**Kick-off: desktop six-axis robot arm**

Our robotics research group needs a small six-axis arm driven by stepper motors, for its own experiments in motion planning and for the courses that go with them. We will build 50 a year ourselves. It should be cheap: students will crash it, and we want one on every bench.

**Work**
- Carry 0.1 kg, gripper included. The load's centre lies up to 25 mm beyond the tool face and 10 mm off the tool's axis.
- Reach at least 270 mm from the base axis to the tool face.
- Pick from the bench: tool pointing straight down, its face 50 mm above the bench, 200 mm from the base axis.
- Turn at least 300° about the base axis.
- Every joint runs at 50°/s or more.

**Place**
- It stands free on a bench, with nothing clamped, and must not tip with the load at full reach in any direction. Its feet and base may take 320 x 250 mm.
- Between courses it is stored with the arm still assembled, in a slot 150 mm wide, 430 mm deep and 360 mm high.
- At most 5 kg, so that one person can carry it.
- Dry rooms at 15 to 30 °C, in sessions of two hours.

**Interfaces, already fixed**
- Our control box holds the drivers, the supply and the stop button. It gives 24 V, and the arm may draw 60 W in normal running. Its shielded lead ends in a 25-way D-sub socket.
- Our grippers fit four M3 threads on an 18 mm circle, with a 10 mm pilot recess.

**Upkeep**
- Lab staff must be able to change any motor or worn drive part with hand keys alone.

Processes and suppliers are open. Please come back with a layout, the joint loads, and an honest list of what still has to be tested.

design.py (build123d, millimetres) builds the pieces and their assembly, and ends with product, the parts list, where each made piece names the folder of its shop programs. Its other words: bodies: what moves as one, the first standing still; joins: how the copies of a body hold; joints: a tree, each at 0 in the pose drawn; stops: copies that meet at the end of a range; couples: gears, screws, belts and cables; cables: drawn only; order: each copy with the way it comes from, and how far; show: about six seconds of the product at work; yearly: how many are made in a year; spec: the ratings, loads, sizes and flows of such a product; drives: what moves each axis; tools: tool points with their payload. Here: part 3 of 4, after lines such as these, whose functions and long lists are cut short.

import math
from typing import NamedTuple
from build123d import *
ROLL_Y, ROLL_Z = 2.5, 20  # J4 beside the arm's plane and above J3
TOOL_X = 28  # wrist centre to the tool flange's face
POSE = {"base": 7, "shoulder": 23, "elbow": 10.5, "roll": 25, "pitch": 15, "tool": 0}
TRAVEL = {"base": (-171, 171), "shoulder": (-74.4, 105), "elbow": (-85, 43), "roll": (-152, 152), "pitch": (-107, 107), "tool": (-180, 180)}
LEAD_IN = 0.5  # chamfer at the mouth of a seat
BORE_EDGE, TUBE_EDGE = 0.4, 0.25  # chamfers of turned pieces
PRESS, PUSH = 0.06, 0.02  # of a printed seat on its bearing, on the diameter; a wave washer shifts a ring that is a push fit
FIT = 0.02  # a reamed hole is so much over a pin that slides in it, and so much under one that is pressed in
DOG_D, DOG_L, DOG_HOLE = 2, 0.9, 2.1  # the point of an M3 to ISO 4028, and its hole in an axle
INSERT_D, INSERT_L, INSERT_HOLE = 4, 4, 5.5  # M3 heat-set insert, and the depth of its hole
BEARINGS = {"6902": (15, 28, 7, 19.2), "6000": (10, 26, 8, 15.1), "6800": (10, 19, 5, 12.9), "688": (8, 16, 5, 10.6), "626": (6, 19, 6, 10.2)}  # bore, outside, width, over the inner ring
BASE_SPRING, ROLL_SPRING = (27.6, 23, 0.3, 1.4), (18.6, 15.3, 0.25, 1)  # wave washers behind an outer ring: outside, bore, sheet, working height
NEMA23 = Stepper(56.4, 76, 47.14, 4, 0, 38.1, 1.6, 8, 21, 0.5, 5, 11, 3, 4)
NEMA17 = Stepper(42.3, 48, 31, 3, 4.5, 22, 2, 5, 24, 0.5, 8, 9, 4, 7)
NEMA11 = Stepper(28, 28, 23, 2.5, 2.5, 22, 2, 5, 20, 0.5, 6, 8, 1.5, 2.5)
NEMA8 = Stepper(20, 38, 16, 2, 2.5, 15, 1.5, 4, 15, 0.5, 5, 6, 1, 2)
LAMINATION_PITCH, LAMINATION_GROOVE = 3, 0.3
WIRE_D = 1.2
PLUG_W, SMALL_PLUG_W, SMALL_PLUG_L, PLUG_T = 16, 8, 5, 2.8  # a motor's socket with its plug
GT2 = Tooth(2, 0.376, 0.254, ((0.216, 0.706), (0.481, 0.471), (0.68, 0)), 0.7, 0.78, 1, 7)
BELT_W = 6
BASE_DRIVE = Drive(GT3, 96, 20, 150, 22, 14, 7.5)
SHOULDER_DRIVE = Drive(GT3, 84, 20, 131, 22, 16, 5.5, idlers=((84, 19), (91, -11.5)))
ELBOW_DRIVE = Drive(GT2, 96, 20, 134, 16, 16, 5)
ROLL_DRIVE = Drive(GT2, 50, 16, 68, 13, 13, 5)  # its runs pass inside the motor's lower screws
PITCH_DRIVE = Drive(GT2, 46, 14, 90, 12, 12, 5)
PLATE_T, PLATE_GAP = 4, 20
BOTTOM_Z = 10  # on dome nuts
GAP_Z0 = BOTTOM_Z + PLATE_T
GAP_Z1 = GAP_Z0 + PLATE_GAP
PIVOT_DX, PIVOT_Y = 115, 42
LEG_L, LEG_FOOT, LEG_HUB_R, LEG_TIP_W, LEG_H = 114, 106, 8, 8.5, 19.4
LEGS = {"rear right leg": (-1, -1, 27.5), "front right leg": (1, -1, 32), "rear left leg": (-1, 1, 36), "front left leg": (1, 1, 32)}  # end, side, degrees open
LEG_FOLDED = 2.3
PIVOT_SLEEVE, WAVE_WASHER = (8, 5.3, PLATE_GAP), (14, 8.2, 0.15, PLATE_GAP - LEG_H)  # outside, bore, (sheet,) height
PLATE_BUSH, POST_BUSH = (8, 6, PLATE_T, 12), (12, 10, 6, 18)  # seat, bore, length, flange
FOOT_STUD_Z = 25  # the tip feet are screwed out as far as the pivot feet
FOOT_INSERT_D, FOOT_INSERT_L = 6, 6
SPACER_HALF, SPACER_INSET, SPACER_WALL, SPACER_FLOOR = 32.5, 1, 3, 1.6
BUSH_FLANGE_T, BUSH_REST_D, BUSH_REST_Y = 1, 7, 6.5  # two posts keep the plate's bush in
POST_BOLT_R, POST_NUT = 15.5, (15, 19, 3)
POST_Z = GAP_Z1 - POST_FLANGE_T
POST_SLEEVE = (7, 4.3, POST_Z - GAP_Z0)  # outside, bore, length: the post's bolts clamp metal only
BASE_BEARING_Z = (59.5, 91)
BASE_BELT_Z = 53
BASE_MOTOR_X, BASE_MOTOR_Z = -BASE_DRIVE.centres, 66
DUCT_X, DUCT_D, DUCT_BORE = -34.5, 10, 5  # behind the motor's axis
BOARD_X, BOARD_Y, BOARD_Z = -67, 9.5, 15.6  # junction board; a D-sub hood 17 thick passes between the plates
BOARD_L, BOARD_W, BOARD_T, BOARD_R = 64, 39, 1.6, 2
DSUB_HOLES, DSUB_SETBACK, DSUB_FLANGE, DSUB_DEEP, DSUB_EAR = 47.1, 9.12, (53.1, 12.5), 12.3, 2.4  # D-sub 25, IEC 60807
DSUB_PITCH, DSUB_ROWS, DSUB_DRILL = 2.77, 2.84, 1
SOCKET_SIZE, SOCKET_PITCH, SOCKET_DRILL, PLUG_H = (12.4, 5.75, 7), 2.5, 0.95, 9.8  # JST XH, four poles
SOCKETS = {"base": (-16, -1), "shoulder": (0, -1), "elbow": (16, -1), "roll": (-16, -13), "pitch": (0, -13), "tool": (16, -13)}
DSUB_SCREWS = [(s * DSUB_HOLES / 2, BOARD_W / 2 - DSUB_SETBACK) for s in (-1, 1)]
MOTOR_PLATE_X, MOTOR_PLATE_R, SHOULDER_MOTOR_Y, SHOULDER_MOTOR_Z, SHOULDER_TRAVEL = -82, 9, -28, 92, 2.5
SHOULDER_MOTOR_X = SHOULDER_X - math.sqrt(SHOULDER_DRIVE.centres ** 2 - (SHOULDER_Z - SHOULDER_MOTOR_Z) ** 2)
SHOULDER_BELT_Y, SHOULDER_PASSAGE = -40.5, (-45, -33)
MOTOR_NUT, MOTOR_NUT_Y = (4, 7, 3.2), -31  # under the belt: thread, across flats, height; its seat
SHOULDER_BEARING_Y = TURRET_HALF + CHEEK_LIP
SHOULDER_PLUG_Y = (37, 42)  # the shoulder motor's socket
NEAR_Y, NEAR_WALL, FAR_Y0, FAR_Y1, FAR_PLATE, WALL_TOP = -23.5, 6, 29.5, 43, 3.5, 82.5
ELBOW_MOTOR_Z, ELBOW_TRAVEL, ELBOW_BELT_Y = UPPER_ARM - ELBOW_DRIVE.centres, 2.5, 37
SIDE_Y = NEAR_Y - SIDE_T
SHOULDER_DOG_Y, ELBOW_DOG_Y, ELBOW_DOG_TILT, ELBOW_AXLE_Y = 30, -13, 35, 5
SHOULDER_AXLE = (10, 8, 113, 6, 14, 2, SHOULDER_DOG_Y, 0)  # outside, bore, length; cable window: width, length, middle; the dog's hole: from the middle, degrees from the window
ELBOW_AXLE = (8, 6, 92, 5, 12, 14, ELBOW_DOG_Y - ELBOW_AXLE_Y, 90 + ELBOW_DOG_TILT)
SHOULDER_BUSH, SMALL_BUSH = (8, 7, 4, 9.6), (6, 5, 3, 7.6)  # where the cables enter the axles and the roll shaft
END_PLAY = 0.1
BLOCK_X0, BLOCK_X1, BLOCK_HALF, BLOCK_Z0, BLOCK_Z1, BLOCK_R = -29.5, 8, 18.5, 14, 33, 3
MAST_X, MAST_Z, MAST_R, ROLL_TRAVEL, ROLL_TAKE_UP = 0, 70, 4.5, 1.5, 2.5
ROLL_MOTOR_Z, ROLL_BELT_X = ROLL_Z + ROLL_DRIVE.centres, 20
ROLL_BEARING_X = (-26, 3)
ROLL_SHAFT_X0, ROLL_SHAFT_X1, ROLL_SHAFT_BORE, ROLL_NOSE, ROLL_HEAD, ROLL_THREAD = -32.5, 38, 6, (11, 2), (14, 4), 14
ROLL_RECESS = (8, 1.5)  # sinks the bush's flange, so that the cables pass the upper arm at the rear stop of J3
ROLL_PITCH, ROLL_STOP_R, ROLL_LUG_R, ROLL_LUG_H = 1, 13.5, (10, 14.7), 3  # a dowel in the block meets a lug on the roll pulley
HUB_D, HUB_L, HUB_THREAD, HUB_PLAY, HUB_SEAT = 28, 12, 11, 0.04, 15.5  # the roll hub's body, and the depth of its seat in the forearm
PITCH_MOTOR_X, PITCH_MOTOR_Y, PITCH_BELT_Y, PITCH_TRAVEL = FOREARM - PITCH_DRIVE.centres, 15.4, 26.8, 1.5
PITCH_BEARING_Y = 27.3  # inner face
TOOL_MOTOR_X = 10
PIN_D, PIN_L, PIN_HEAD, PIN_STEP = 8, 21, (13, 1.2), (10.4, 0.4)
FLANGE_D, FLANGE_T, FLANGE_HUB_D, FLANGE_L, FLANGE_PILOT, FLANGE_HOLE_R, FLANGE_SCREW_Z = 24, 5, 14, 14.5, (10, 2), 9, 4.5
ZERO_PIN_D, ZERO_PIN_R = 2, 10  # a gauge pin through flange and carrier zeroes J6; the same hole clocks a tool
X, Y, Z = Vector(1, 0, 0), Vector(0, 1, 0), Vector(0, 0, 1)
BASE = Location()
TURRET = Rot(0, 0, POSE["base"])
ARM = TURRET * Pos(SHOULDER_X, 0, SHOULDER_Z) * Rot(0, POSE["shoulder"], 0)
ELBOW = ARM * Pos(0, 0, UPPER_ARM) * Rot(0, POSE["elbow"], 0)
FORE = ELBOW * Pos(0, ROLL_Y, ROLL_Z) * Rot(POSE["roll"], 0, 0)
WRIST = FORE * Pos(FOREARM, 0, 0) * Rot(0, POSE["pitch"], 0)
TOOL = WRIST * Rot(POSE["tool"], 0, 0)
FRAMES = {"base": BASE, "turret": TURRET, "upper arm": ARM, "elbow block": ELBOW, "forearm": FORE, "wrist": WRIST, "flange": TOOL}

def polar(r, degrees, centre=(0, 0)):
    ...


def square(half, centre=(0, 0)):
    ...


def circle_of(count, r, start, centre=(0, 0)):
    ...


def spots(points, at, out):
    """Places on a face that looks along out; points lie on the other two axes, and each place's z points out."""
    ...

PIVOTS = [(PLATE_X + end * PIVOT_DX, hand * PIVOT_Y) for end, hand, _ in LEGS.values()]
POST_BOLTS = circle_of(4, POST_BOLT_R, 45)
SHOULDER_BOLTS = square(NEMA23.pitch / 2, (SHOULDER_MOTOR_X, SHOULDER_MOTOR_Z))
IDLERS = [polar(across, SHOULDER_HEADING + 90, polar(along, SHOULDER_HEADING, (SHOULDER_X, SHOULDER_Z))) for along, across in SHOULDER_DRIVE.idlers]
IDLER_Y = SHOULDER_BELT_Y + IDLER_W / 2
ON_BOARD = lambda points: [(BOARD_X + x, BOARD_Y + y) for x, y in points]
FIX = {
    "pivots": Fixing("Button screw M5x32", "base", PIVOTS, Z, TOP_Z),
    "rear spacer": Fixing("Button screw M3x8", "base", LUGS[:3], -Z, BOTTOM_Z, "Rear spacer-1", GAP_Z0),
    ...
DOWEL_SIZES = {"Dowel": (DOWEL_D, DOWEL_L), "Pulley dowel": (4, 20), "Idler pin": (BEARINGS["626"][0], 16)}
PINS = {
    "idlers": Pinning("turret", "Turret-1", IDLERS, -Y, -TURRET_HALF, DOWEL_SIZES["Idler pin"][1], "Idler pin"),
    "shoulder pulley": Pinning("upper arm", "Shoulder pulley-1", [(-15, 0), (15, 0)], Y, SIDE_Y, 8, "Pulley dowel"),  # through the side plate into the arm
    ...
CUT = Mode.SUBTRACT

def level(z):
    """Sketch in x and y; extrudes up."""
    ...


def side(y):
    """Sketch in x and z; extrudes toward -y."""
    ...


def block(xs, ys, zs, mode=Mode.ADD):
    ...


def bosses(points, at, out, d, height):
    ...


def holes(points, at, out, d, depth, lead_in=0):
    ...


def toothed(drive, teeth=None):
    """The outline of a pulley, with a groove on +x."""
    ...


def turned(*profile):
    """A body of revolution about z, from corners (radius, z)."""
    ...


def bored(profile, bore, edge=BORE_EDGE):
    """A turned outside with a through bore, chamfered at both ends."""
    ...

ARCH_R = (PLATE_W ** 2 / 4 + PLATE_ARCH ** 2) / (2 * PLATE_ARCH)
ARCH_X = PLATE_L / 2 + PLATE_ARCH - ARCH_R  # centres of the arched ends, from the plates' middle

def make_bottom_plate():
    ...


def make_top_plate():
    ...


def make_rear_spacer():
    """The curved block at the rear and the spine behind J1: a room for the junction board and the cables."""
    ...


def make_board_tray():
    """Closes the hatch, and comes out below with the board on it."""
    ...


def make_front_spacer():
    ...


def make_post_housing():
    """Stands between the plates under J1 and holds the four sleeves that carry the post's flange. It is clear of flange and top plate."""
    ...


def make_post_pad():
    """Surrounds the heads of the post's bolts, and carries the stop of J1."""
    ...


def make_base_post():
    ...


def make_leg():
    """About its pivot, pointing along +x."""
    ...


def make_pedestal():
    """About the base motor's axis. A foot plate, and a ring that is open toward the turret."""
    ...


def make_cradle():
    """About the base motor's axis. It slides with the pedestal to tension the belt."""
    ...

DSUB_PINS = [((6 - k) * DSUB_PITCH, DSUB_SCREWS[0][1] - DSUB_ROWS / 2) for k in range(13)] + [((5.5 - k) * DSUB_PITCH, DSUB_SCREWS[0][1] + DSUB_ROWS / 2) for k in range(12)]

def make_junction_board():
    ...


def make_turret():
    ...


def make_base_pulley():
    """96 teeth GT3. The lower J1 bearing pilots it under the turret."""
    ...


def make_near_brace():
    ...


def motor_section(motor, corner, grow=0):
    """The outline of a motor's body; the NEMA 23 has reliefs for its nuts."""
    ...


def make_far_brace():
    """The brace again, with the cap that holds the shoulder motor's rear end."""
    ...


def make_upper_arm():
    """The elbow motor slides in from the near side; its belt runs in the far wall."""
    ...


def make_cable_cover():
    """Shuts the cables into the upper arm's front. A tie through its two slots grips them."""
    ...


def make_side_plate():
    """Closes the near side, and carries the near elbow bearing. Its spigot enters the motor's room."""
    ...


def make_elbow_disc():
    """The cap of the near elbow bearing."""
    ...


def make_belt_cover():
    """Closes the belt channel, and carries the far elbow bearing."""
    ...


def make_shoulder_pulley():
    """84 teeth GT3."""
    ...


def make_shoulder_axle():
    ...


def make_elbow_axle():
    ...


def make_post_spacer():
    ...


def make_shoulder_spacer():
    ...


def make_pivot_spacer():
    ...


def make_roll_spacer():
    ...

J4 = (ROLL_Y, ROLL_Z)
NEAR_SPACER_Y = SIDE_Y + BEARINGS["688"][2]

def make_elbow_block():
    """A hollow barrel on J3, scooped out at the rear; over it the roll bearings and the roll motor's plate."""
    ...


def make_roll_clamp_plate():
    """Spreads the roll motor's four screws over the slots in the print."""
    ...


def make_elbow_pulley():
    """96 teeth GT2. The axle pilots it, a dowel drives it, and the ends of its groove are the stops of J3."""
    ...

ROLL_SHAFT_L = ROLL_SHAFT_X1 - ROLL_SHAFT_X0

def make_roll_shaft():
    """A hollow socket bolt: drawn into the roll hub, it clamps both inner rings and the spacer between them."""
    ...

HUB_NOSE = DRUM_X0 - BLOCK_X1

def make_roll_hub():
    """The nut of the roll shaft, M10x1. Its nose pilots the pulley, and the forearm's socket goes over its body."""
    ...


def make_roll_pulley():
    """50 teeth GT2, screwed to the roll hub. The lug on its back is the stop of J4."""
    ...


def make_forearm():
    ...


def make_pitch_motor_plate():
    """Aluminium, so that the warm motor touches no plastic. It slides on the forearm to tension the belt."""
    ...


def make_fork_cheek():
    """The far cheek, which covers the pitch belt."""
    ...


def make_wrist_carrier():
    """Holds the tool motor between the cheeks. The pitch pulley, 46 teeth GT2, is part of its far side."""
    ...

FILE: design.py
PIN_PROFILE = (  # radius, z from the tip; the shank takes a 688 bearing
    (PIN_D / 2 - LEAD_IN, 0), (PIN_D / 2, LEAD_IN), (PIN_D / 2, PIN_L), (PIN_STEP[0] / 2, PIN_L),
    (PIN_STEP[0] / 2, PIN_L + PIN_STEP[1]), (PIN_HEAD[0] / 2, PIN_L + PIN_STEP[1]), (PIN_HEAD[0] / 2, PIN_L + PIN_STEP[1] + PIN_HEAD[1]))


def make_wrist_pin():
    return turned((0, 0), *PIN_PROFILE, (0, PIN_PROFILE[-1][1]))


FLANGE_HOLES = circle_of(4, FLANGE_HOLE_R, 45)
FLANGE_PROFILE = (  # radius, z from the hub's end
    (FLANGE_HUB_D / 2 - 0.3, 0), (FLANGE_HUB_D / 2, 0.3), (FLANGE_HUB_D / 2, FLANGE_L - FLANGE_T), (FLANGE_D / 2, FLANGE_L - FLANGE_T),
    (FLANGE_D / 2, FLANGE_L - 0.3), (FLANGE_D / 2 - 0.3, FLANGE_L))


def make_tool_flange():
    with BuildPart() as flange:
        add(bored(FLANGE_PROFILE, NEMA8.shaft, TUBE_EDGE))
        holes([(0, 0)], FLANGE_L, Z, *FLANGE_PILOT, TUBE_EDGE)
        holes(FLANGE_HOLES, FLANGE_L, Z, 3, FLANGE_T)
        holes([(ZERO_PIN_R, 0)], FLANGE_L, Z, ZERO_PIN_D + FIT, FLANGE_T)
        holes([(0, FLANGE_SCREW_Z)], FLANGE_HUB_D / 2, X, 3, FLANGE_HUB_D / 2)
    return flange.part


# ================================================================ bought parts
def make_motor_case(motor):
    """Both end caps. The motor's inside is left out"""
    rear = -motor.length
    with BuildPart() as case:
        with BuildSketch() as flange:
            Rectangle(motor.side, motor.side)
            chamfer(flange.vertices(), motor.corner)
        extrude(amount=-motor.front)
        with BuildSketch(level(rear)):
            add(motor_section(motor, motor.corner))
        extrude(amount=motor.rear)
        bosses([(0, 0)], 0, Z, motor.pilot, motor.pilot_h)
        holes([(0, 0)], motor.pilot_h, Z, motor.shaft + 0.2, motor.pilot_h + motor.length)
        holes(square(motor.pitch / 2), 0, Z, motor.screw if motor.deep else 5.1, motor.deep or motor.front)
        if motor.side > 30:
            holes([(0, 0)], rear, -Z, 1.8 * motor.shaft, motor.rear / 2)
        if motor.deep:  # the case screws' heads, in their recesses
            head = min((motor.side - motor.pitch) * 0.55, motor.side - motor.pitch - 1.6)
            holes(square(motor.pitch / 2), rear, -Z, head, 2)
            bosses(square(motor.pitch / 2), rear + 2, -Z, head - 0.8, 1.4)
            with BuildSketch(level(rear + 0.6)):
                with Locations(square(motor.pitch / 2)):
                    Rectangle(head / 2, head / 8)
                    Rectangle(head / 8, head / 2)
            extrude(amount=1, mode=CUT)
    return case.part


def make_motor_stator(motor):
    """The stack of laminations."""
    z0, z1 = motor.rear - motor.length, -motor.front
    with BuildPart() as stator:
        with BuildSketch(level(z0)):
            add(motor_section(motor, motor.stack_corner, -LAMINATION_GROOVE if motor.side > 30 else 0))
        extrude(amount=z1 - z0)
        if motor.side > 30:
            count = round((z1 - z0) / LAMINATION_PITCH)
            step = (z1 - z0 + LAMINATION_GROOVE) / count
            with BuildSketch(*[level(z0 + k * step) for k in range(count)]):
                add(motor_section(motor, motor.stack_corner))
            extrude(amount=step - LAMINATION_GROOVE)
        holes([(0, 0)], z1, Z, motor.shaft + 0.2, z1 - z0)
    return stator.part


def make_motor_shaft(motor):
    """With its flat on +x."""
    r, rear = motor.shaft / 2, (motor.rear / 2 if motor.side > 30 else 0.5) - motor.length
    with BuildPart() as shaft:
        add(turned((0, rear), (r, rear), (r, motor.shaft_l - 0.3), (r - 0.3, motor.shaft_l), (0, motor.shaft_l)))
        block((r - motor.flat, r), (-r, r), (motor.pilot_h + 0.2, motor.shaft_l), CUT)
    return shaft.part


LEAD_Z = 5.5 - NEMA17.length
ELBOW_LEAD_R, ELBOW_LEAD_RUN, ELBOW_LEAD_RISE = 7, 6, 21


def make_elbow_motor_leads():
    """The keyed plug on the motor's -y side, and the cable's four cores, which lie on that side and curl toward +x."""
    y = -NEMA17.side / 2 - WIRE_D / 2 - 0.05
    with BuildPart() as leads:
        block((-PLUG_W / 2, PLUG_W / 2), (-NEMA17.side / 2 - PLUG_T, -NEMA17.side / 2), (LEAD_Z - 3, LEAD_Z + 3))
        for k in (-1.5, -0.5, 0.5, 1.5):
            x, z = -k * 1.1 * WIRE_D, LEAD_Z + ELBOW_LEAD_RUN + ELBOW_LEAD_R + k * 1.1 * WIRE_D
            with BuildLine() as wire:
                FilletPolyline((x, y, LEAD_Z), (x, y, z), (ELBOW_LEAD_RISE, y, z), radius=ELBOW_LEAD_R - x)
            with BuildSketch(Plane((x, y, LEAD_Z), z_dir=Z)):
                Circle(WIRE_D / 2)
            sweep(path=wire.line)
    return leads.part


def make_plug_on_motor(motor, width, zs):
    """The keyed socket on a motor's -y side, with its plug."""
    with BuildPart() as plug:
        block((-width / 2, width / 2), (-motor.side / 2 - PLUG_T, -motor.side / 2), zs)
    return plug.part


def make_pinion(drive, motor):
    """Its hub's end lies on z = 0; a groove and a set screw lie on +x."""
    tooth = drive.tooth
    with BuildPart() as pinion:
        bosses([(0, 0)], 0, Z, drive.hub_d, drive.hub_l)
        for z in (drive.hub_l, drive.hub_l + tooth.flange_t + tooth.face):
            bosses([(0, 0)], z, Z, drive.flange_d, tooth.flange_t)
        with BuildSketch(level(drive.hub_l + tooth.flange_t)):
            add(toothed(drive, drive.pinion_teeth))
        extrude(amount=tooth.face)
        holes([(0, 0)], 0, -Z, motor.shaft, drive.hub_l + 2 * tooth.flange_t + tooth.face)
        for out in (X, Y):
            holes([(0, drive.hub_l / 2)], drive.hub_d / 2, out, 3, drive.hub_d / 2)
    return pinion.part


def pinion_screw_spans(drive, motor):
    """Both set screws: the way they come from, and the radii of tip and top."""
    return [(X, motor.shaft / 2 - motor.flat, drive.hub_d / 2 - 0.8), (Y, motor.shaft / 2, drive.hub_d / 2 - 0.3)]


def make_pinion_screws(drive, motor):
    with BuildPart() as screws:
        for out, tip, top in pinion_screw_spans(drive, motor):
            with Locations(spots([(0, drive.hub_l / 2)], top, out)):
                add(make_screw("set", 3, top - tip))
    return screws.part


def belt_point(spans, s, h):
    """s along the loop from where it leaves the pulley, and h toward the belt's back."""
    s %= sum(run + wrap for _, _, _, run, wrap in spans)
    for centre, r, heading, run, wrap in spans:
        if s < run + wrap:
            break
        s -= run + wrap
    heading -= max(s - run, 0) / r
    return polar(min(s - run, 0), math.degrees(heading), polar(r + h, math.degrees(heading) + 90, centre))


def make_belt(drive, first):
    """first is the place of a tooth along the loop."""
    tooth, spans = drive.tooth, drive.spans()
    half = [(u, -tooth.land - deep) for u, deep in tooth.half]
    form = [(-u, h) for u, h in half[::-1]] + half
    inside = Wire.make_polygon([belt_point(spans, first + k * tooth.pitch + u, h) for k in range(drive.loop) for u, h in form])
    with BuildLine() as back:
        s = 0
        for _, _, _, run, wrap in spans:
            Line(*(belt_point(spans, s + u, tooth.back) for u in (0, run)))
            ThreePointArc(*(belt_point(spans, s + run + u, tooth.back) for u in (0, wrap / 2, wrap)))
            s += run + wrap
    with BuildPart() as belt:
        extrude(Pos(0, 0, -BELT_W / 2) * Face(back.wire(), [inside]), amount=BELT_W, dir=Z, clean=False)
    return belt.part


def make_inner_ring(name):
    bore, _, width, over = BEARINGS[name]
    return turned((bore / 2, 0), (over / 2, 0), (over / 2, width), (bore / 2, width))


def make_outer_ring(name):
    """With its shields."""
    _, d, width, over = BEARINGS[name]
    r, lip = over / 2 + 0.1, d / 2 - (d - over) / 5
    return turned((r, 0.3), (lip, 0.3), (lip, 0), (d / 2, 0), (d / 2, width), (lip, width), (lip, width - 0.3), (r, width - 0.3))


HEADS = {"button": {3: (5.7, 1.65, 2), 4: (7.6, 2.2, 2.5), 5: (9.5, 2.75, 3)}, "cap": {2: (3.8, 2, 1.5), 2.5: (4.5, 2.5, 2), 3: (5.5, 3, 2.5), 4: (7, 4, 3)},
         "flanged": {3: (5.2, 1.65, 2)}, "countersunk": {3: (6.72, 1.86, 2)}, "set": {3: (3, 0, 1.5), 5: (5, 0, 2.5)}, "dog": {3: (3, 0, 1.5)}}  # diameter, height, key
COLLAR = (6.9, 0.7)  # of a flanged M3
STANDARDS = {"button": "ISO7380", "cap": "ISO4762", "countersunk": "ISO10642", "set": "ISO4026"}


def make_screw(kind, d, length):
    """The shank points to -z."""
    head, height, key = HEADS[kind][d]
    top = height if kind in ("button", "flanged", "cap") else 0
    point = [(DOG_D / 2, -length), (DOG_D / 2, DOG_L - length)] if kind == "dog" else []
    end = point[-1][1] if point else -length
    with BuildPart() as screw:
        add(turned((0, -length), *point, (0.38 * d, end), (d / 2, end + 0.12 * d), (d / 2, 0), (0, 0)))
        if kind == "flanged":
            bosses([(0, 0)], 0, Z, *COLLAR)
        if kind in ("button", "flanged"):
            with BuildSketch(Plane.XZ):
                with BuildLine():
                    dome = ThreePointArc((head / 2, 0.15 * height), (0.38 * head, 0.68 * height), (0.22 * head, height))
                    Polyline(dome @ 1, (0, height), (0, 0), (head / 2, 0), dome @ 0)
                make_face()
            revolve(axis=Axis.Z)
        elif kind == "cap":
            add(turned((0, 0), (head / 2, 0), (head / 2, 0.9 * height), (head / 2 - 0.1 * height, height), (0, height)))
        elif kind == "countersunk":
            add(turned((0, 0), (head / 2, 0), (d / 2, -height), (0, -height)))
        with BuildSketch(level(top)):
            RegularPolygon(key / 2, 6, major_radius=False)
        extrude(amount=-0.55 * key, mode=CUT)
    return screw.part


def make_nut(d, across, height):
    with BuildPart() as nut:
        with BuildSketch():
            RegularPolygon(across / 2, 6, major_radius=False)
        extrude(amount=height)
        corner, edge = across * 0.58, across * 0.05
        add(turned((d / 2, 0), (across / 2 - 0.05, 0), (corner, edge), (corner, height - edge), (across / 2 - 0.05, height), (d / 2, height)), mode=Mode.INTERSECT)
    return nut.part


def make_dome_nut():
    """DIN 1587 M5."""
    with BuildPart() as nut:
        add(make_nut(5, 8, 4))
        with BuildSketch(Plane.XZ):
            with BuildLine():
                dome = RadiusArc((3.8, 6.2), (0, 10), -3.8)
                Polyline(dome @ 1, (0, 6), (2.5, 6), (2.5, 4), (3.8, 4), dome @ 0)
            make_face()
        revolve(axis=Axis.Z)
    return nut.part


def make_ring(d, bore, height, z=0):
    """A sleeve, or an insert."""
    return turned((bore / 2, z), (d / 2, z), (d / 2, z + height), (bore / 2, z + height))


def make_lock_nut():
    """ISO 10511 M4."""
    with BuildPart() as nut:
        add(make_nut(4, 7, 3.2))
        add(turned((2, 3.2), (3.3, 3.2), (3.3, 4.5), (2.8, 5), (2, 5)))
    return nut.part


def make_wave_washer(d, bore, sheet, height):
    """Three waves, at its working height."""
    rims = [Edge.make_spline([(*polar(r, a), (height - sheet) * (1 + math.cos(math.radians(3 * a))) / 2) for a in range(0, 360, 10)], periodic=True) for r in (bore / 2, d / 2)]
    with BuildPart() as washer:
        extrude(Face.make_surface_from_curves(*rims), amount=sheet, dir=Z)
    return washer.part


def make_bush(seat, bore, length, flange):
    """Its flange seats on z = 0."""
    r = (seat + PRESS) / 2
    return turned((bore / 2, 0.5), (bore / 2 + 0.5, BUSH_FLANGE_T), (flange / 2, BUSH_FLANGE_T), (flange / 2, 0), (r, 0), (r, 0.5 - length), (r - 0.3, -length), (bore / 2, -length))


def make_dowel(d, length):
    r, edge = d / 2, d / 10
    return turned((0, 0), (r - edge, 0), (r, edge), (r, length - edge), (r - edge, length), (0, length))


def make_base_connector():
    """A right-angle D-sub plug of 25 poles, in the board's frame; it stands on z = 0."""
    (width, height), edge = DSUB_FLANGE, BOARD_W / 2
    with BuildPart() as plug:
        block((-width / 2, width / 2), (edge - DSUB_DEEP, edge), (0, DSUB_EAR))
        block((-19, 19), (edge - DSUB_DEEP, edge), (0, height - 2))
        block((-width / 2, width / 2), (edge - 2.5, edge + 0.4), (0, height))
        for wall, depth, mode in ((0, 6, Mode.ADD), (0.5, 5.6, CUT)):
            with BuildSketch(side(edge + 6.4)) as shell:
                with Locations((0, height / 2)):
                    Trapezoid(40 - 2 * wall, 9 - 2 * wall, 80, rotation=180)
                fillet(shell.vertices(), 2.5 - wall)
            extrude(amount=depth, mode=mode)
        bosses([(x, height / 2 + (1 if k < 13 else -1) * DSUB_ROWS / 2) for k, (x, _) in enumerate(DSUB_PINS)], edge + 0.8, Y, 1, 5)
        bosses([(x, height / 2) for x, _ in DSUB_SCREWS], edge + 0.4, Y, 5, 5)
        holes([(x, height / 2) for x, _ in DSUB_SCREWS], edge + 5.4, Y, 2.8, 5)
        holes(DSUB_SCREWS, DSUB_EAR, Z, 3.2, DSUB_EAR)
        bosses(DSUB_PINS, 0, -Z, 0.7, 2.8)
    return plug.part


def make_motor_socket():
    """JST XH, four poles, keyed."""
    length, width, height = SOCKET_SIZE
    with BuildPart() as socket:
        block((-length / 2, length / 2), (-3.4, width - 3.4), (0, height))
        block((0.8 - length / 2, length / 2 - 0.8), (-2.6, width - 4.2), (2, height), CUT)
        for x in (-3.75, 3.75):
            block((x - 0.75, x + 0.75), (0, width), (3.5, height), CUT)
        bosses([((k - 1.5) * SOCKET_PITCH, 0) for k in range(4)], 0, -Z, 0.7, 2.8)
    return socket.part

def make_motor_plug():
    length, width, _ = SOCKET_SIZE
    with BuildPart() as plug:
        block((0.78 - length / 2, length / 2 - 0.78), (-2.62, width - 4.18), (2, PLUG_H))
        block((-length / 2, length / 2), (-2.6, width - 4.2), (PLUG_H - 1, PLUG_H))
        for x in (-3.75, 3.75):
            block((x - 0.5, x + 0.5), (0, width - 3.5), (3.8, PLUG_H))
    return plug.part


# ================================================================ where things stand
def facing(point, out, x_dir=None):
    """A place whose z points along out."""
    return Location(Plane(point, x_dir=x_dir or (Y if abs(out.X) == 1 else X), z_dir=out))


def spot(frame, point):
    return (frame * Pos(point)).position


def way(frame, direction):
    return spot(frame, direction) - frame.position


MOTORS = {  # the motor, and the place of its face
    "base": (NEMA17, facing((BASE_MOTOR_X, 0, BASE_MOTOR_Z), -Z, Y)),
    "shoulder": (NEMA23, TURRET * facing((SHOULDER_MOTOR_X, SHOULDER_MOTOR_Y, SHOULDER_MOTOR_Z), -Y)),
    "elbow": (NEMA17, ARM * facing((0, FAR_Y0, ELBOW_MOTOR_Z), Y, Z)),
    "roll": (NEMA11, ELBOW * facing((MAST_X, ROLL_Y, ROLL_MOTOR_Z), X, Z)),
    "pitch": (NEMA8, FORE * facing((PITCH_MOTOR_X, PITCH_MOTOR_Y, 0), Y)),
    "tool": (NEMA8, WRIST * facing((TOOL_MOTOR_X, 0, 0), X)),
}
FACE = {name: place for name, (_, place) in MOTORS.items()}


class Stage:
    """A belt stage in place, with the belt's teeth in the grooves of both wheels."""

    def __init__(self, name, drive, pulley, groove, hub_to_motor):
        self.drive, self.motor = drive, MOTORS[name][0]
        face, tooth = Plane(FACE[name]), drive.tooth
        standoff = face.to_local_coords(pulley).Z
        plane = Plane(pulley, x_dir=face.origin + face.z_dir * standoff - pulley, z_dir=face.z_dir)
        spans = drive.spans()
        k = len(spans) // 2 - 1  # the pinion's span
        self.first = (spans[0][2] + math.pi / 2 - math.atan2(groove.dot(plane.y_dir), groove.dot(plane.x_dir))) * drive.r1 % tooth.pitch
        turn = spans[k][2] + math.pi / 2 - (self.first - sum(run + wrap for _, _, _, run, wrap in spans[:k]) - spans[k][3]) / drive.r2
        hub = drive.hub_l + tooth.flange_t + tooth.face / 2
        self.belt = Location(plane)
        self.shaft = self.belt * Pos(drive.centres, 0, -standoff) * Rot(0, 0, math.degrees(turn))
        self.pinion = self.shaft * (Pos(0, 0, standoff - hub) if hub_to_motor else Pos(0, 0, standoff + hub) * Rot(180, 0, 0))


STAGES = {
    "base": Stage("base", BASE_DRIVE, spot(TURRET, Z * BASE_BELT_Z), way(TURRET, X), False),
    "shoulder": Stage("shoulder", SHOULDER_DRIVE, spot(ARM, Y * SHOULDER_BELT_Y), way(ARM, X), True),
    "elbow": Stage("elbow", ELBOW_DRIVE, spot(ELBOW, Y * ELBOW_BELT_Y), way(ELBOW, X), False),
    "roll": Stage("roll", ROLL_DRIVE, spot(FORE, X * ROLL_BELT_X), way(FORE, Y), True),
    "pitch": Stage("pitch", PITCH_DRIVE, spot(WRIST, Y * PITCH_BELT_Y), way(WRIST, X), True),
}
BEARING_PLACES = {  # the size, and the place of each bearing
    "base": ("6902", [Pos(0, 0, z) for z in BASE_BEARING_Z]),
    "shoulder": ("6000", [ARM * facing(Y * s * SHOULDER_BEARING_Y, Y * s) for s in (-1, 1)]),
    "elbow": ("688", [ELBOW * facing(Y * y, Y) for y in (SIDE_Y, FAR_Y1)]),
    "roll": ("6800", [FORE * facing(X * x, X) for x in ROLL_BEARING_X]),
    "pitch": ("688", [WRIST * facing(Y * s * PITCH_BEARING_Y, Y * s) for s in (-1, 1)]),
}
IDLER_PLACES = [TURRET * place for place in spots(IDLERS, IDLER_Y, -Y)]
LEG_PLACES = [Pos(x, y, GAP_Z0) * Rot(0, 0, hand * (degrees if end < 0 else 180 - degrees)) for (x, y), (end, hand, degrees) in zip(PIVOTS, LEGS.values())]
TIPS = [place * Pos(LEG_FOOT, 0, -GAP_Z0) for place in LEG_PLACES]
BOARD = Pos(BOARD_X, BOARD_Y, BOARD_Z)
SOCKET_PLACES = [BOARD * Pos(x, y, BOARD_T) for x, y in SOCKETS.values()]
TOOL_FLANGE = TOOL * facing(X * (TOOL_X - FLANGE_L), X)
PIN_TIP_Y = PITCH_BEARING_Y + BEARINGS["688"][2] - PIN_L
MOTOR_PLUGS = {  # degrees from the motor's -y side, width, from and to along the motor
    "base": (0, PLUG_W, (LEAD_Z - 3, LEAD_Z + 3)),
    "shoulder": (90, PLUG_W, [SHOULDER_MOTOR_Y - y for y in SHOULDER_PLUG_Y]),
    "roll": (0, PLUG_W, (-NEMA11.length, 6 - NEMA11.length)),
    "pitch": (90, SMALL_PLUG_W, (-NEMA8.length, SMALL_PLUG_L - NEMA8.length)),
    "tool": (180, SMALL_PLUG_W, (-NEMA8.length, SMALL_PLUG_L - NEMA8.length)),
}


def placed(fix, at):
    return [FRAMES[fix.body] * Rot(0, fix.tilt, 0) * place for place in spots(fix.points, at, fix.out)]


def screw_size(name):
    """"Button screw M3x8" gives "button", 3, 8."""
    d, length = name.split(" M")[1].split("x")
    return name.split()[0].lower(), float(d), float(length)


def screws(name):
    screw = make_screw(*screw_size(name))
    return [place * screw for fix in FIX.values() if fix.screw == name for place in placed(fix, fix.seat)]


def dowels(piece):
    dowel = make_dowel(*DOWEL_SIZES[piece])
    return [FRAMES[pin.body] * place * Pos(0, 0, -pin.deep) * dowel for pin in PINS.values() if pin.piece == piece for place in spots(pin.points, pin.face, pin.out)]


def motor_plug(name):
    turn, width, zs = MOTOR_PLUGS[name]
    return FACE[name] * Rot(0, 0, turn) * make_plug_on_motor(MOTORS[name][0], width, zs)


def motor_case(name):
    return FACE[name] * make_motor_case(MOTORS[name][0])


def motor_stator(name):
    return FACE[name] * make_motor_stator(MOTORS[name][0])


def motor_shaft(name):
    return (STAGES[name].shaft if name in STAGES else FACE[name]) * make_motor_shaft(MOTORS[name][0])


def pinion(name, make=make_pinion):
    return STAGES[name].pinion * make(STAGES[name].drive, STAGES[name].motor)


def belt(name):
    return STAGES[name].belt * make_belt(STAGES[name].drive, STAGES[name].first)


def rings(name, make):
    size, places = BEARING_PLACES[name]
    return each(places, make(size))


def each(places, piece):
    return [place * piece for place in places]


if __name__ == "__main__":
    assembly = Compound(children=[
        Pos(0, 0, BOTTOM_Z) * make_bottom_plate(),  # Bottom plate-1
        Pos(0, 0, GAP_Z1) * make_top_plate(),  # Top plate-1
        BASE * make_rear_spacer(),  # Rear spacer-1
        BASE * make_board_tray(),  # Board tray-1
        BASE * make_front_spacer(),  # Front spacer-1
        BASE * make_post_housing(),  # Post housing-1
        BASE * make_post_pad(),  # Post pad-1
        Pos(0, 0, POST_Z) * make_base_post(),  # Base post-1
        facing(Z * BASE_BEARING_Z[1], -Z) * make_post_spacer(),  # Post spacer-1
        Pos(BASE_MOTOR_X, 0, 0) * make_pedestal(),  # Pedestal-1
        Pos(BASE_MOTOR_X, 0, 0) * make_cradle(),  # Cradle-1
        *each(LEG_PLACES, make_leg()),  # Leg
        BOARD * make_junction_board(),  # Junction board-1
        TURRET * make_turret(),  # Turret-1
        TURRET * make_base_pulley(),  # Base pulley-1
        TURRET * make_near_brace(),  # Near brace-1
        TURRET * make_far_brace(),  # Far brace-1
        ARM * make_upper_arm(),  # Upper arm-1
        ARM * make_cable_cover(),  # Cable cover-1
        ARM * make_side_plate(),  # Side plate-1
        ARM * make_elbow_disc(),  # Elbow disc-1
        ARM * make_belt_cover(),  # Belt cover-1
        ARM * make_shoulder_pulley(),  # Shoulder pulley-1
        ARM * facing(Y * -SHOULDER_AXLE[2] / 2, Y) * make_shoulder_axle(),  # Shoulder axle-1
        *each([ARM * facing(Y * s * (SHOULDER_BEARING_Y - END_PLAY), Y * -s) for s in (-1, 1)], make_shoulder_spacer()),  # Shoulder spacer
        ELBOW * make_elbow_block(),  # Elbow block-1
        ELBOW * facing((BLOCK_X1, ROLL_Y, ROLL_MOTOR_Z), X) * make_roll_clamp_plate(),  # Roll clamp plate-1
        ELBOW * make_elbow_pulley(),  # Elbow pulley-1
        ELBOW * facing(Y * (ELBOW_AXLE_Y - ELBOW_AXLE[2] / 2), Y, Z) * make_elbow_axle(),  # Elbow axle-1
        *each([ELBOW * facing(Y * y, Y * s) for y, s in ((NEAR_SPACER_Y, 1), (FAR_Y1 - END_PLAY, -1))], make_pivot_spacer()),  # Pivot spacer
        WRIST * facing(Y * -PITCH_BEARING_Y, Y) * make_pivot_spacer(),  # Pivot spacer-3
        FORE * facing(X * ROLL_SHAFT_X0, X) * make_roll_shaft(),  # Roll shaft-1
        FORE * facing(X * ROLL_BEARING_X[1], -X) * make_roll_spacer(),  # Roll spacer-1
        FORE * facing(X * BLOCK_X1, X) * make_roll_hub(),  # Roll hub-1
        FORE * make_roll_pulley(),  # Roll pulley-1
        FORE * make_forearm(),  # Forearm-1
        FACE["pitch"] * make_pitch_motor_plate(),  # Pitch motor plate-1
        FORE * make_fork_cheek(),  # Fork cheek-1
        WRIST * make_wrist_carrier(),  # Wrist carrier-1
        *each([WRIST * facing(Y * s * PIN_TIP_Y, Y * s) for s in (-1, 1)], make_wrist_pin()),  # Wrist pin
        TOOL_FLANGE * make_tool_flange(),  # Tool flange-1

        motor_case("base"),  # Base motor case-1
        motor_stator("base"),  # Base motor stator-1
        motor_shaft("base"),  # Base motor shaft-1
        motor_plug("base"),  # Base motor plug-1
        motor_case("shoulder"),  # Shoulder motor case-1
        motor_stator("shoulder"),  # Shoulder motor stator-1
        motor_shaft("shoulder"),  # Shoulder motor shaft-1
        motor_plug("shoulder"),  # Shoulder motor plug-1
        motor_case("elbow"),  # Elbow motor case-1
        motor_stator("elbow"),  # Elbow motor stator-1
        motor_shaft("elbow"),  # Elbow motor shaft-1
        FACE["elbow"] * make_elbow_motor_leads(),  # Elbow motor leads-1
        motor_case("roll"),  # Roll motor case-1
        motor_stator("roll"),  # Roll motor stator-1
        motor_shaft("roll"),  # Roll motor shaft-1
        motor_plug("roll"),  # Roll motor plug-1
        motor_case("pitch"),  # Pitch motor case-1
        motor_stator("pitch"),  # Pitch motor stator-1
        motor_shaft("pitch"),  # Pitch motor shaft-1
        motor_plug("pitch"),  # Pitch motor plug-1
        motor_case("tool"),  # Tool motor case-1
        motor_stator("tool"),  # Tool motor stator-1
        motor_shaft("tool"),  # Tool motor shaft-1
        motor_plug("tool"),  # Tool motor plug-1

        pinion("base"),  # Base pinion-1
        pinion("base", make_pinion_screws),  # Base pinion screws-1
        belt("base"),  # Base belt-1
        pinion("shoulder"),  # Shoulder pinion-1
        pinion("shoulder", make_pinion_screws),  # Shoulder pinion screws-1
        belt("shoulder"),  # Shoulder belt-1
        *each(IDLER_PLACES, make_outer_ring("626")),  # Idler roller
        *each(IDLER_PLACES, make_inner_ring("626")),  # Idler sleeve
        pinion("elbow"),  # Elbow pinion-1
        pinion("elbow", make_pinion_screws),  # Elbow pinion screws-1
        belt("elbow"),  # Elbow belt-1
        pinion("roll"),  # Roll pinion-1
        pinion("roll", make_pinion_screws),  # Roll pinion screws-1
        belt("roll"),  # Roll belt-1
        pinion("pitch"),  # Pitch pinion-1
        pinion("pitch", make_pinion_screws),  # Pitch pinion screws-1
        belt("pitch"),  # Pitch belt-1

        *rings("base", make_inner_ring),  # Base bearing inner ring
        *rings("base", make_outer_ring),  # Base bearing outer ring
        *rings("shoulder", make_inner_ring),  # Shoulder bearing inner ring
        *rings("shoulder", make_outer_ring),  # Shoulder bearing outer ring
        *rings("elbow", make_inner_ring),  # Elbow bearing inner ring
        *rings("elbow", make_outer_ring),  # Elbow bearing outer ring
        *rings("roll", make_inner_ring),  # Roll bearing inner ring
        *rings("roll", make_outer_ring),  # Roll bearing outer ring
        *rings("pitch", make_inner_ring),  # Pitch bearing inner ring
        *rings("pitch", make_outer_ring),  # Pitch bearing outer ring
        Pos(0, 0, BASE_BEARING_Z[1] - BASE_SPRING[3]) * make_wave_washer(*BASE_SPRING),  # Base wave washer-1
        ELBOW * facing((ROLL_BEARING_X[0] + BEARINGS["6800"][2], *J4), X) * make_wave_washer(*ROLL_SPRING),  # Roll wave washer-1

        BOARD * Pos(0, 0, BOARD_T) * make_base_connector(),  # Base connector-1
        *each(SOCKET_PLACES, make_motor_socket()),  # Motor socket
        *each(SOCKET_PLACES, make_motor_plug()),  # Motor plug

        *screws("Button screw M5x32"),  # Button screw M5x32
        *screws("Button screw M4x35"),  # Button screw M4x35
        *screws("Button screw M4x30"),  # Button screw M4x30
        *screws("Button screw M3x10"),  # Button screw M3x10
        *screws("Button screw M3x8"),  # Button screw M3x8
        *screws("Button screw M3x6"),  # Button screw M3x6
        *screws("Button screw M3x5"),  # Button screw M3x5
        *screws("Countersunk screw M3x6"),  # Countersunk screw M3x6
        *screws("Flanged screw M3x10"),  # Flanged screw M3x10
        *screws("Flanged screw M3x6"),  # Flanged screw M3x6
        *screws("Cap screw M4x12"),  # Cap screw M4x12
        *screws("Cap screw M3x16"),  # Cap screw M3x16
        *screws("Cap screw M2.5x12"),  # Cap screw M2.5x12
        *screws("Cap screw M2x5"),  # Cap screw M2x5
        *screws("Cap screw M2x4"),  # Cap screw M2x4
        *screws("Set screw M3x16"),  # Set screw M3x16
        *screws("Set screw M3x12"),  # Set screw M3x12
        *screws("Dog screw M3x16"),  # Dog screw M3x16
        *screws("Dog screw M3x6"),  # Dog screw M3x6
        TOOL_FLANGE * facing((NEMA8.shaft / 2 - NEMA8.flat + 5, 0, FLANGE_SCREW_Z), X) * make_screw("set", 3, 5),  # Flange set screw-1
        *each([place for fix in FIX.values() if fix.host for place in placed(fix, fix.face)], make_ring(INSERT_D, 3, INSERT_L, -INSERT_L)),  # Insert
        *each([TURRET * place for place in spots(SHOULDER_BOLTS[:3], SHOULDER_MOTOR_Y + NEMA23.front, Y)] + spots(POST_BOLTS, BOTTOM_Z, -Z), make_lock_nut()),  # Lock nut M4
        Pos(0, 0, BASE_BEARING_Z[1] + BEARINGS["6902"][2]) * make_nut(*POST_NUT),  # Post nut-1
        TURRET * spots(SHOULDER_BOLTS[3:], MOTOR_NUT_Y, -Y)[0] * make_nut(*MOTOR_NUT),  # Motor nut-1
        *dowels("Dowel"),  # Dowel
        *dowels("Pulley dowel"),  # Pulley dowel
        *dowels("Idler pin"),  # Idler pin
        *each(spots(POST_BOLTS, GAP_Z0, Z), make_ring(*POST_SLEEVE)),  # Post sleeve
        *each(spots(PIVOTS, GAP_Z0 + LEG_H, Z), make_wave_washer(*WAVE_WASHER)),  # Wave washer
        *each(spots(PIVOTS, GAP_Z0, Z), make_ring(*PIVOT_SLEEVE)),  # Pivot sleeve
        facing((BASE_MOTOR_X + DUCT_X, 0, GAP_Z1), -Z) * make_bush(*PLATE_BUSH),  # Plate bush-1
        facing(Z * POST_Z, -Z) * make_bush(*POST_BUSH),  # Post bush-1
        ARM * facing(Y * SHOULDER_AXLE[2] / 2, Y) * make_bush(*SHOULDER_BUSH),  # Shoulder bush-1
        *each([ELBOW * facing(Y * (ELBOW_AXLE_Y + ELBOW_AXLE[2] / 2), Y), FORE * facing(X * (ROLL_SHAFT_X0 + ROLL_RECESS[1]), -X)], make_bush(*SMALL_BUSH)),  # Small bush
        *each([tip * facing(Z * GAP_Z0, -Z) for tip in TIPS], make_ring(FOOT_INSERT_D, 5, FOOT_INSERT_L, -FOOT_INSERT_L)),  # Foot insert
        *each([tip * Pos(0, 0, FOOT_STUD_Z) for tip in TIPS], make_screw("set", 5, 20)),  # Foot stud
        *each([tip * facing(Z * GAP_Z0, -Z) for tip in TIPS], make_nut(5, 8, 2.5)),  # Foot lock nut
        *each([tip * facing(Z * BOTTOM_Z, -Z) for tip in TIPS] + spots(PIVOTS, BOTTOM_Z, -Z), make_dome_nut()),  # Dome nut
    ])


# ================================================================ the product
def named(piece, *numbers):
    return [f"{piece}-{n}" for n in numbers]


def numbered(sets, piece_of):
    """The copies that belong to each set of screws or dowels, in the order of the sets."""
    copies, seen = {}, []
    for name, fix in sets.items():
        if piece := piece_of(fix):
            copies[name] = named(piece, *(seen.count(piece) + k + 1 for k in range(len(fix.points))))
            seen += [piece] * len(fix.points)
    return copies


SCREWS, INSERTS, DOWELS = numbered(FIX, lambda fix: fix.screw), numbered(FIX, lambda fix: fix.host and "Insert"), numbered(PINS, lambda pin: pin.piece)
FOUR, IDLER_NAMES = (1, 2, 3, 4), {1: "lower idler", 2: "upper idler"}

# ---------------------------------------------------------------- pieces
WHITE, BLACK, BLUE, GREY = "#ececec plastic", "#1c1c1c plastic", "#0a0af0 plastic", "#7f848c paint"
STEEL, STAINLESS, ALUMINIUM, SHEET = "free-cutting steel 11SMnPb30", "stainless steel 304", "aluminium 6061-T6", "aluminium 5052-H32"


def made(material, finish, *names):
    return {name: {"folder": name.lower().replace(" ", "_"), "material": material, "finish": finish} for name in names}


def thread(male, d, pitch, start, end):
    return {"male": male, "d": d, "pitch": pitch, "from": start, "to": end}


PITCHES = {2: 0.4, 2.5: 0.45, 3: 0.5}
MOTOR_DATA = {  # as sold; grams of caps, stack and shaft
    NEMA23: ("hybrid stepper motor NEMA 23, 56 x 76, D shaft 8, 1.9 N m, 2.8 A", 106, 910, 34),
    NEMA17: ("hybrid stepper motor NEMA 17, 42 x 48, D shaft 5, 0.55 N m, 2 A, keyed socket", 53, 307, 10),
    NEMA11: ("hybrid stepper motor NEMA 11, 28 x 28, D shaft 5, 0.045 N m, 0.67 A", 18, 70, 7),
    NEMA8: ("hybrid stepper motor NEMA 8, 20 x 38, D shaft 4, 0.04 N m, 0.6 A, 10 ohm", 8, 72, 5),
}
EXTRAS = {"elbow": "leads", **dict.fromkeys(MOTOR_PLUGS, "plug")}


def motor_pieces(name):
    motor, title = MOTORS[name][0], f"{name.title()} motor"
    bought, caps, stack, shaft = MOTOR_DATA[motor]
    tapped = [thread(False, motor.screw, PITCHES[motor.screw], (x, y, 0), (x, y, -motor.deep)) for x, y in square(motor.pitch / 2) if motor.deep]
    return {
        f"{title} case": {"bought": bought, "material": "die-cast aluminium", "finish": GREY if motor.side > 30 else "black paint", "grams": caps, "threads": tapped},
        f"{title} stator": {"bought": bought, "material": "laminated steel", "finish": "#202020 paint", "grams": stack},
        f"{title} shaft": {"bought": bought, "material": "stainless steel 303", "finish": "stainless steel", "grams": shaft},
        f"{title} {EXTRAS[name]}": {"bought": bought, "material": "copper wire in pvc", "finish": BLACK if name in MOTOR_PLUGS else "#404040 plastic", "grams": 1},
    }


def screw_piece(name):
    (kind, d, length), size = screw_size(name), name.split()[-1]
    if kind in STANDARDS:
        return {"bought": f"{STANDARDS[kind]} {size}", "finish": "stainless steel"}
    bought, point = (f"set screw with dog point {size}, ISO 4028", DOG_L) if kind == "dog" else (f"button head screw with collar {size}, ISO 7380-2", 0)
    return {"bought": bought, "material": STAINLESS, "finish": "stainless steel", "threads": [thread(True, d, PITCHES[d], (0, 0, 0), (0, 0, point - length))]}


def stage_pieces(name):
    drive, motor, title = STAGES[name].drive, STAGES[name].motor, name.title()
    form = "GT2" if drive.tooth == GT2 else "GT3"
    bought, z = f"timing pulley {form}, {drive.pinion_teeth} teeth, {BELT_W} mm belt, bore {motor.shaft}, hub {drive.hub_d} x {drive.hub_l}", Z * drive.hub_l / 2
    spans = pinion_screw_spans(drive, motor)
    return {
        f"{title} pinion": {"bought": bought, "material": "aluminium", "finish": "#e6c8a8 anodised aluminium" if name == "shoulder" else "aluminium",
                            "threads": [thread(False, 3, 0.5, z + out * drive.hub_d / 2, z + out * motor.shaft / 2) for out, _, _ in spans]},
        f"{title} pinion screws": {"bought": bought, "material": "steel", "finish": "blackened steel",
                                   "threads": [thread(True, 3, 0.5, z + out * top, z + out * tip) for out, tip, top in spans]},
        f"{title} belt": {"bought": f"timing belt {form}, {drive.tooth.pitch} mm pitch, {BELT_W} wide, endless, {drive.loop * drive.tooth.pitch} long, {drive.loop} teeth",
                          "material": "rubber", "finish": BLUE, "flexible": True},
    }


PIECES = {
    **made(SHEET, "#3a3a3a anodised aluminium", "Bottom plate", "Top plate"),
    **made("PETG", WHITE, "Rear spacer", "Board tray", "Front spacer", "Post housing", "Post pad", "Pedestal", "Leg", "Turret", "Base pulley", "Upper arm", "Side plate", "Elbow disc",
           "Belt cover", "Cable cover", "Shoulder pulley", "Roll pulley"),
    **made("ASA", WHITE, "Elbow block", "Forearm", "Fork cheek", "Wrist carrier"),  # they carry or enclose the three small motors, which run warm
    **made(SHEET, "aluminium", "Roll clamp plate", "Pitch motor plate"),
    **made("PETG", BLACK, "Cradle", "Near brace", "Far brace", "Elbow pulley"),
    **made(STEEL, "blackened steel", "Base post"),
    **made(STAINLESS, "stainless steel", "Shoulder axle", "Elbow axle"),
    **made(ALUMINIUM, "aluminium", "Post spacer", "Shoulder spacer", "Pivot spacer", "Roll shaft", "Roll spacer", "Roll hub", "Wrist pin", "Tool flange"),
    **made("FR4", "green plastic", "Junction board"),
    **{piece: entry for name in MOTORS for piece, entry in motor_pieces(name).items()},
    **{piece: entry for name in STAGES for piece, entry in stage_pieces(name).items()},
    **{f"{name.title()} bearing {ring} ring": {"bought": f"BEARING {size}"} for name, (size, _) in BEARING_PLACES.items() for ring in ("inner", "outer")},
    **{fix.screw: screw_piece(fix.screw) for fix in FIX.values()},
    **{piece: {"bought": f"ISO2338 {d}x{length}"} for piece, (d, length) in DOWEL_SIZES.items()},
    **{f"Idler {part}": {"bought": "BEARING 626"} for part in ("roller", "sleeve")},
    "Base connector": {"bought": "D-sub plug, 25 poles, right angle, 5 A a pin", "material": "steel and PBT", "finish": "zinc steel", "grams": 14},
    "Motor socket": {"bought": "JST XH socket B4B-XH-A, 4 poles, 3 A", "material": "PA6", "finish": "white plastic", "grams": 0.5},
    "Motor plug": {"bought": "JST XH plug XHP-4, 4 poles, 3 A", "material": "PA6", "finish": "white plastic", "grams": 0.4},
    "Flange set screw": {"bought": "ISO4026 M3x5"},
    "Insert": {"bought": "INSERT M3x4"},
    "Lock nut M4": {"bought": "ISO10511 M4"},
    "Post nut": {"bought": "thin nut M15x1, hexagon 19, 3 thick", "material": "steel", "finish": "zinc steel", "threads": [thread(False, POST_NUT[0], 1, (0, 0, 0), (0, 0, POST_NUT[2]))]},
    "Motor nut": {"bought": "ISO4032 M4"},
    "Base wave washer": {"bought": "wave spring washer for bearing 6001, 27.6 x 23 x 0.3, 40 N", "material": "spring steel", "finish": "bright steel", "grams": 0.431, "flexible": True},
    "Roll wave washer": {"bought": "wave spring washer for bearing 626, 18.6 x 15.3 x 0.25, 25 N", "material": "spring steel", "finish": "bright steel", "grams": 0.172, "flexible": True},
    "Wave washer": {"bought": "wave spring washer 8 x 14 x 0.15, for 8 mm shaft, 25 N", "material": "spring steel", "finish": "bright steel", "grams": 0.119, "flexible": True},
    "Pivot sleeve": {"bought": "round spacer for M5, 8 x 5.3 x 20", "material": "aluminium", "finish": "aluminium"},
    "Post sleeve": {"bought": "round spacer for M4, 7 x 4.3 x 16", "material": "aluminium", "finish": "aluminium"},
    "Shoulder bush": {"bought": "nylon cable bush 7 x 8 x 5, flange 9.6", "material": "PA6", "finish": "white plastic"},
    "Small bush": {"bought": "nylon cable bush 5 x 6 x 4, flange 7.6", "material": "PA6", "finish": "white plastic"},
    "Plate bush": {"bought": "nylon cable bush 6 x 8 x 5, flange 12", "material": "PA6", "finish": "black plastic"},
    "Post bush": {"bought": "nylon cable bush 10 x 12 x 7, flange 18", "material": "PA6", "finish": "black plastic"},
    "Foot insert": {"bought": "INSERT M5x6"},
    "Foot stud": {"bought": "ISO4026 M5x20"},
    "Foot lock nut": {"bought": "ISO4035 M5"},
    "Dome nut": {"bought": "DIN1587 M5", "finish": "blackened steel"},
}
PIECES["Top plate"]["threads"] = [thread(False, 3, PITCHES[3], (x, y, PLATE_T), (x, y, 0)) for x, y in FIX["pad"].points]
PIECES["Roll shaft"]["threads"] = [thread(True, BEARINGS["6800"][0], ROLL_PITCH, (0, 0, ROLL_SHAFT_L), (0, 0, ROLL_SHAFT_L - ROLL_THREAD))]
PIECES["Roll hub"]["threads"] = [thread(False, BEARINGS["6800"][0], ROLL_PITCH, (0, 0, HUB_NOSE + HUB_L), (0, 0, HUB_NOSE + HUB_L - HUB_THREAD))]


# ---------------------------------------------------------------- bodies and joins
def stator(name):
    return [f"{name.title()} motor {part}-1" for part in ("case", "stator", EXTRAS[name])]


def rotor(name):
    return [f"{name.title()} {part}-1" for part in ("motor shaft", "pinion", "pinion screws")]


def ring(name, which, *numbers):
    return named(f"{name.title()} bearing {which} ring", *(numbers or (1, 2)))


def fastenings(body):
    return ([copy for name, fix in FIX.items() if fix.body == body for copy in SCREWS[name] + INSERTS.get(name, [])]
            + [copy for name, pin in PINS.items() if pin.body == body for copy in DOWELS[name]])


def ones(*pieces):
    return [f"{piece}-1" for piece in pieces]


BODIES = {
    "base": ones("Bottom plate", "Top plate", "Base post", "Post spacer", "Base belt") + stator("base") + ring("base", "inner"),
    **{name: [f"{piece}-{n}" for piece in ("Leg", "Foot insert", "Foot stud", "Foot lock nut", "Dome nut")] for n, name in zip(FOUR, LEGS)},
    "turret": ones("Turret", "Base pulley", "Near brace", "Far brace", "Shoulder belt", "Motor nut", "Base wave washer") + stator("shoulder") + named("Lock nut M4", 1, 2, 3) + named("Idler sleeve", 1, 2)
    + ring("base", "outer") + ring("shoulder", "outer") + fastenings("turret"),
    "upper arm": ones("Upper arm", "Side plate", "Elbow disc", "Belt cover", "Cable cover", "Shoulder pulley", "Shoulder axle", "Shoulder bush", "Elbow belt") + named("Shoulder spacer", 1, 2) + stator("elbow")
    + ring("shoulder", "inner") + ring("elbow", "outer") + fastenings("upper arm"),
    "elbow block": ones("Elbow block", "Elbow pulley", "Elbow axle", "Small bush", "Roll clamp plate", "Roll wave washer", "Roll belt") + named("Pivot spacer", 1, 2) + stator("roll")
    + ring("elbow", "inner") + ring("roll", "outer") + fastenings("elbow block"),
    "forearm": ones("Forearm", "Fork cheek", "Pitch motor plate", "Roll pulley", "Roll shaft", "Roll spacer", "Roll hub", "Pitch belt") + ["Small bush-2"] + stator("pitch")
    + ring("roll", "inner") + ring("pitch", "outer") + fastenings("forearm"),
    "wrist": ones("Wrist carrier") + named("Wrist pin", 1, 2) + ["Pivot spacer-3"] + stator("tool") + ring("pitch", "inner") + fastenings("wrist"),
    "flange": ones("Tool flange", "Tool motor shaft", "Flange set screw"),
    **{f"{name} rotor": rotor(name) for name in STAGES},
    **{name: [f"Idler roller-{n}"] for n, name in IDLER_NAMES.items()},
}
# The outer rings of J2 and the idlers' pins slide in their seats, and the braces keep them in
SEATS = {"base": ("Turret", "Turret"), "elbow": ("Side plate", "Belt cover"), "roll": ("Elbow block", "Elbow block"), "pitch": ("Forearm", "Fork cheek")}
# Plain nuts, dome nuts, set screws and the roll shaft get a removable thread locker. Screws that clamp plastic are tightened to
# 0.15 N m (M3) and 0.3 N m (M4), the post's bolts to 2 N m and the roll shaft to 3 N m
JOINS = [
    # The inserts are knurled and melted in
    *[[insert, FIX[name].host, "press"] for name in INSERTS for insert in INSERTS[name]],
    *[[f"Foot insert-{n}", f"Leg-{n}", "press"] for n in FOUR],
    *[[outer, seat, "press"] for name in SEATS for outer, seat in zip(ring(name, "outer"), ones(*SEATS[name]))],
    # These inner rings are a push fit on their axles; their balls and outer rings keep them from sliding off
    *[[inner, f"{name.title()} axle-1", "press"] for name in ("shoulder", "elbow") for inner in ring(name, "inner")],
    ["Plate bush-1", "Top plate-1", "press"], ["Post bush-1", "Base post-1", "press"],
    ["Shoulder bush-1", "Shoulder axle-1", "press"], ["Small bush-1", "Elbow axle-1", "press"], ["Small bush-2", "Roll shaft-1", "press"],
    *[[dowel, PINS[name].host, "press"] for name in DOWELS if name != "idlers" for dowel in DOWELS[name]],
    *[[f"Post sleeve-{n}", "Post housing-1", "press"] for n in FOUR],
    *[[part, "Junction board-1", "solder"] for part in ones("Base connector") + named("Motor socket", *range(1, 7))],
    # The plugs hold by their friction locks, and pull off by hand
    *[[f"Motor plug-{n}", f"Motor socket-{n}", "press"] for n in range(1, 7)],
]

# ---------------------------------------------------------------- joints and drives
# Rated is at most 70 % of the motor's holding torque at its running current, and peak 85 % of that at its top current, times the ratio
AXES = {  # the two links, the axis in the moving link; rated and peak N m, degrees a second
    "base": ("base", "turret", Z, 1.2, 1.9, 90),
    "shoulder": ("turret", "upper arm", Y, 3.5, 4.2, 60),
    "elbow": ("upper arm", "elbow block", Y, 1.2, 1.6, 90),
    "roll": ("elbow block", "forearm", X, 0.08, 0.12, 150),
    "pitch": ("forearm", "wrist", Y, 0.05, 0.08, 150),
    "tool": ("wrist", "flange", X, 0.015, 0.025, 180),
}
PULLEYS = dict(zip(STAGES, ones("Base pulley", "Shoulder pulley", "Elbow pulley", "Roll pulley", "Wrist carrier")))
CORNER = (ARCH_X + math.sqrt((ARCH_R - SPACER_INSET) ** 2 - SPACER_HALF ** 2) - PIVOT_DX, PIVOT_Y - SPACER_HALF)  # of a spacer, from a pivot
LEG_OPEN = round(180 + math.degrees(math.atan2(CORNER[1], CORNER[0]) - math.asin(LEG_HUB_R / math.hypot(*CORNER)) + math.asin((LEG_HUB_R - LEG_TIP_W / 2) / LEG_L)), 1)

JOINTS = [
    *[{"name": name, "type": "hinge", "on": on, "moves": moves, "at": FRAMES[moves].position, "axis": way(FRAMES[moves], axis), "range": [end - POSE[name] for end in TRAVEL[name]]}
      for name, (on, moves, axis, *_) in AXES.items()],
    *[{"name": f"{name} rotor", "type": "hinge", "on": AXES[name][0], "moves": f"{name} rotor", "at": FACE[name].position, "axis": way(FACE[name], Z)} for name in STAGES],
    *[{"name": name, "type": "hinge", "on": "turret", "moves": name, "at": place.position, "axis": way(place, Z)} for name, place in zip(IDLER_NAMES.values(), IDLER_PLACES)],
    *[{"name": name, "type": "hinge", "on": "base", "moves": name, "at": place.position, "axis": Z * -end * hand, "range": [LEG_FOLDED - degrees, LEG_OPEN - degrees],
       "holds_by": [f"Wave washer-{n}", f"Leg-{n}"], "lifted": True} for n, place, (name, (end, hand, degrees)) in zip(FOUR, LEG_PLACES, LEGS.items())],
]
STOPS = [stop for n, (name, (end, _, degrees)) in zip(FOUR, LEGS.items()) for stop in (
    {"joint": name, "at": LEG_FOLDED - degrees, "between": [f"Foot lock nut-{n}", "Bottom plate-1"]},
    {"joint": name, "at": LEG_OPEN - degrees, "between": [f"Leg-{n}", "Rear spacer-1" if end < 0 else "Front spacer-1"]})]
# To home, the user holds the upper arm upright and the forearm level, each within 10 degrees, and switches on. The controller runs J5, J4, J1, J2
# and J3 in turn slowly against a stop at their resting current, J3 with the forearm going down; it counts from there, and takes each axis to its
# zero before the next one starts. It then keeps 2 degrees off the stops.
STOP_PIECES = {"base": "Post pad-1", "elbow": "Elbow pulley-1", "roll": "Roll pulley-1", "pitch": "Wrist carrier-1"}
STOPS += [{"joint": name, "at": end - POSE[name], "between": [piece, *DOWELS[f"{name} stop"]]} for name, piece in STOP_PIECES.items() for end in TRAVEL[name]]
STOPS += [{"joint": "shoulder", "at": TRAVEL["shoulder"][0] - POSE["shoulder"], "between": ["Upper arm-1", "Turret-1"]}]

# ---------------------------------------------------------------- cables
def run(body, radius, *corners, lane=(0, 0, 0)):
    """Points along straight legs and round bends in a link's frame. lane is the cable's place in its bundle on the first leg."""
    corners, lane = [Vector(c) for c in corners], Vector(lane)
    legs = [(b - a).normalized() for a, b in zip(corners, corners[1:])]
    points = [(corners[0] + lane, legs[0])]
    for corner, before, after in zip(corners[1:], legs, legs[1:]):
        angle = before.get_angle(after)
        setback, turned_lane = radius * math.tan(math.radians(angle / 2)), lane.rotate(Axis((0, 0, 0), before.cross(after)), angle)
        points += [(corner - before * setback + lane, before), (corner + after * setback + turned_lane, after)]
        lane = turned_lane
    points.append((corners[-1] + lane, legs[-1]))
    return [[body, spot(FRAMES[body], p), way(FRAMES[body], d)] for k, (p, d) in enumerate(points) if k == 0 or (p - points[k - 1][0]).length > 0.6]


CABLE_D = {"base": 3, "shoulder": 3.6, "elbow": 3, "roll": 2, "pitch": 2, "tool": 2}
POST_LANES = {"shoulder": (2.8, 0), "elbow": (-1.2, 2.9), "roll": (-3.4, 0), "pitch": (-2.3, -2.3), "tool": (0, -3.4)}  # x, y
BOARD_LANES = {"shoulder": 3, "elbow": 8.5, "roll": -0.8, "pitch": -6, "tool": -3.5}  # y, over the plugs
SHOULDER_LANES = {"elbow": (-1.8, 0, -4.5), "roll": (0.6, -2.1, 5), "pitch": (0.6, 2.1, -1), "tool": (2.3, 0, 2)}  # x, z in the axle; y in the upper arm
ELBOW_LANES = {"roll": (0, 1.3), "pitch": (-1.1, -0.65), "tool": (1.1, -0.65)}  # x, z
PLUG_TOP, GATE_Z, SHOULDER_LOOP_Y, ELBOW_LOOP_Y, OVER_MOTOR_Z, RISER_X, CHANNEL_Y, ROLL_LOOP_X = BOARD_Z + BOARD_T + PLUG_H, 20.3, 69, 59, 66, 23, 16.8, -35.5


def at_plug(name, heading):
    """The sheath ends short of the plug, and the four cores bend down into it on a radius of 4.5"""
    x, y = ON_BOARD([SOCKETS[name]])[0]
    return [["base", (x, y, PLUG_TOP + CABLE_D[name] / 2), heading]]
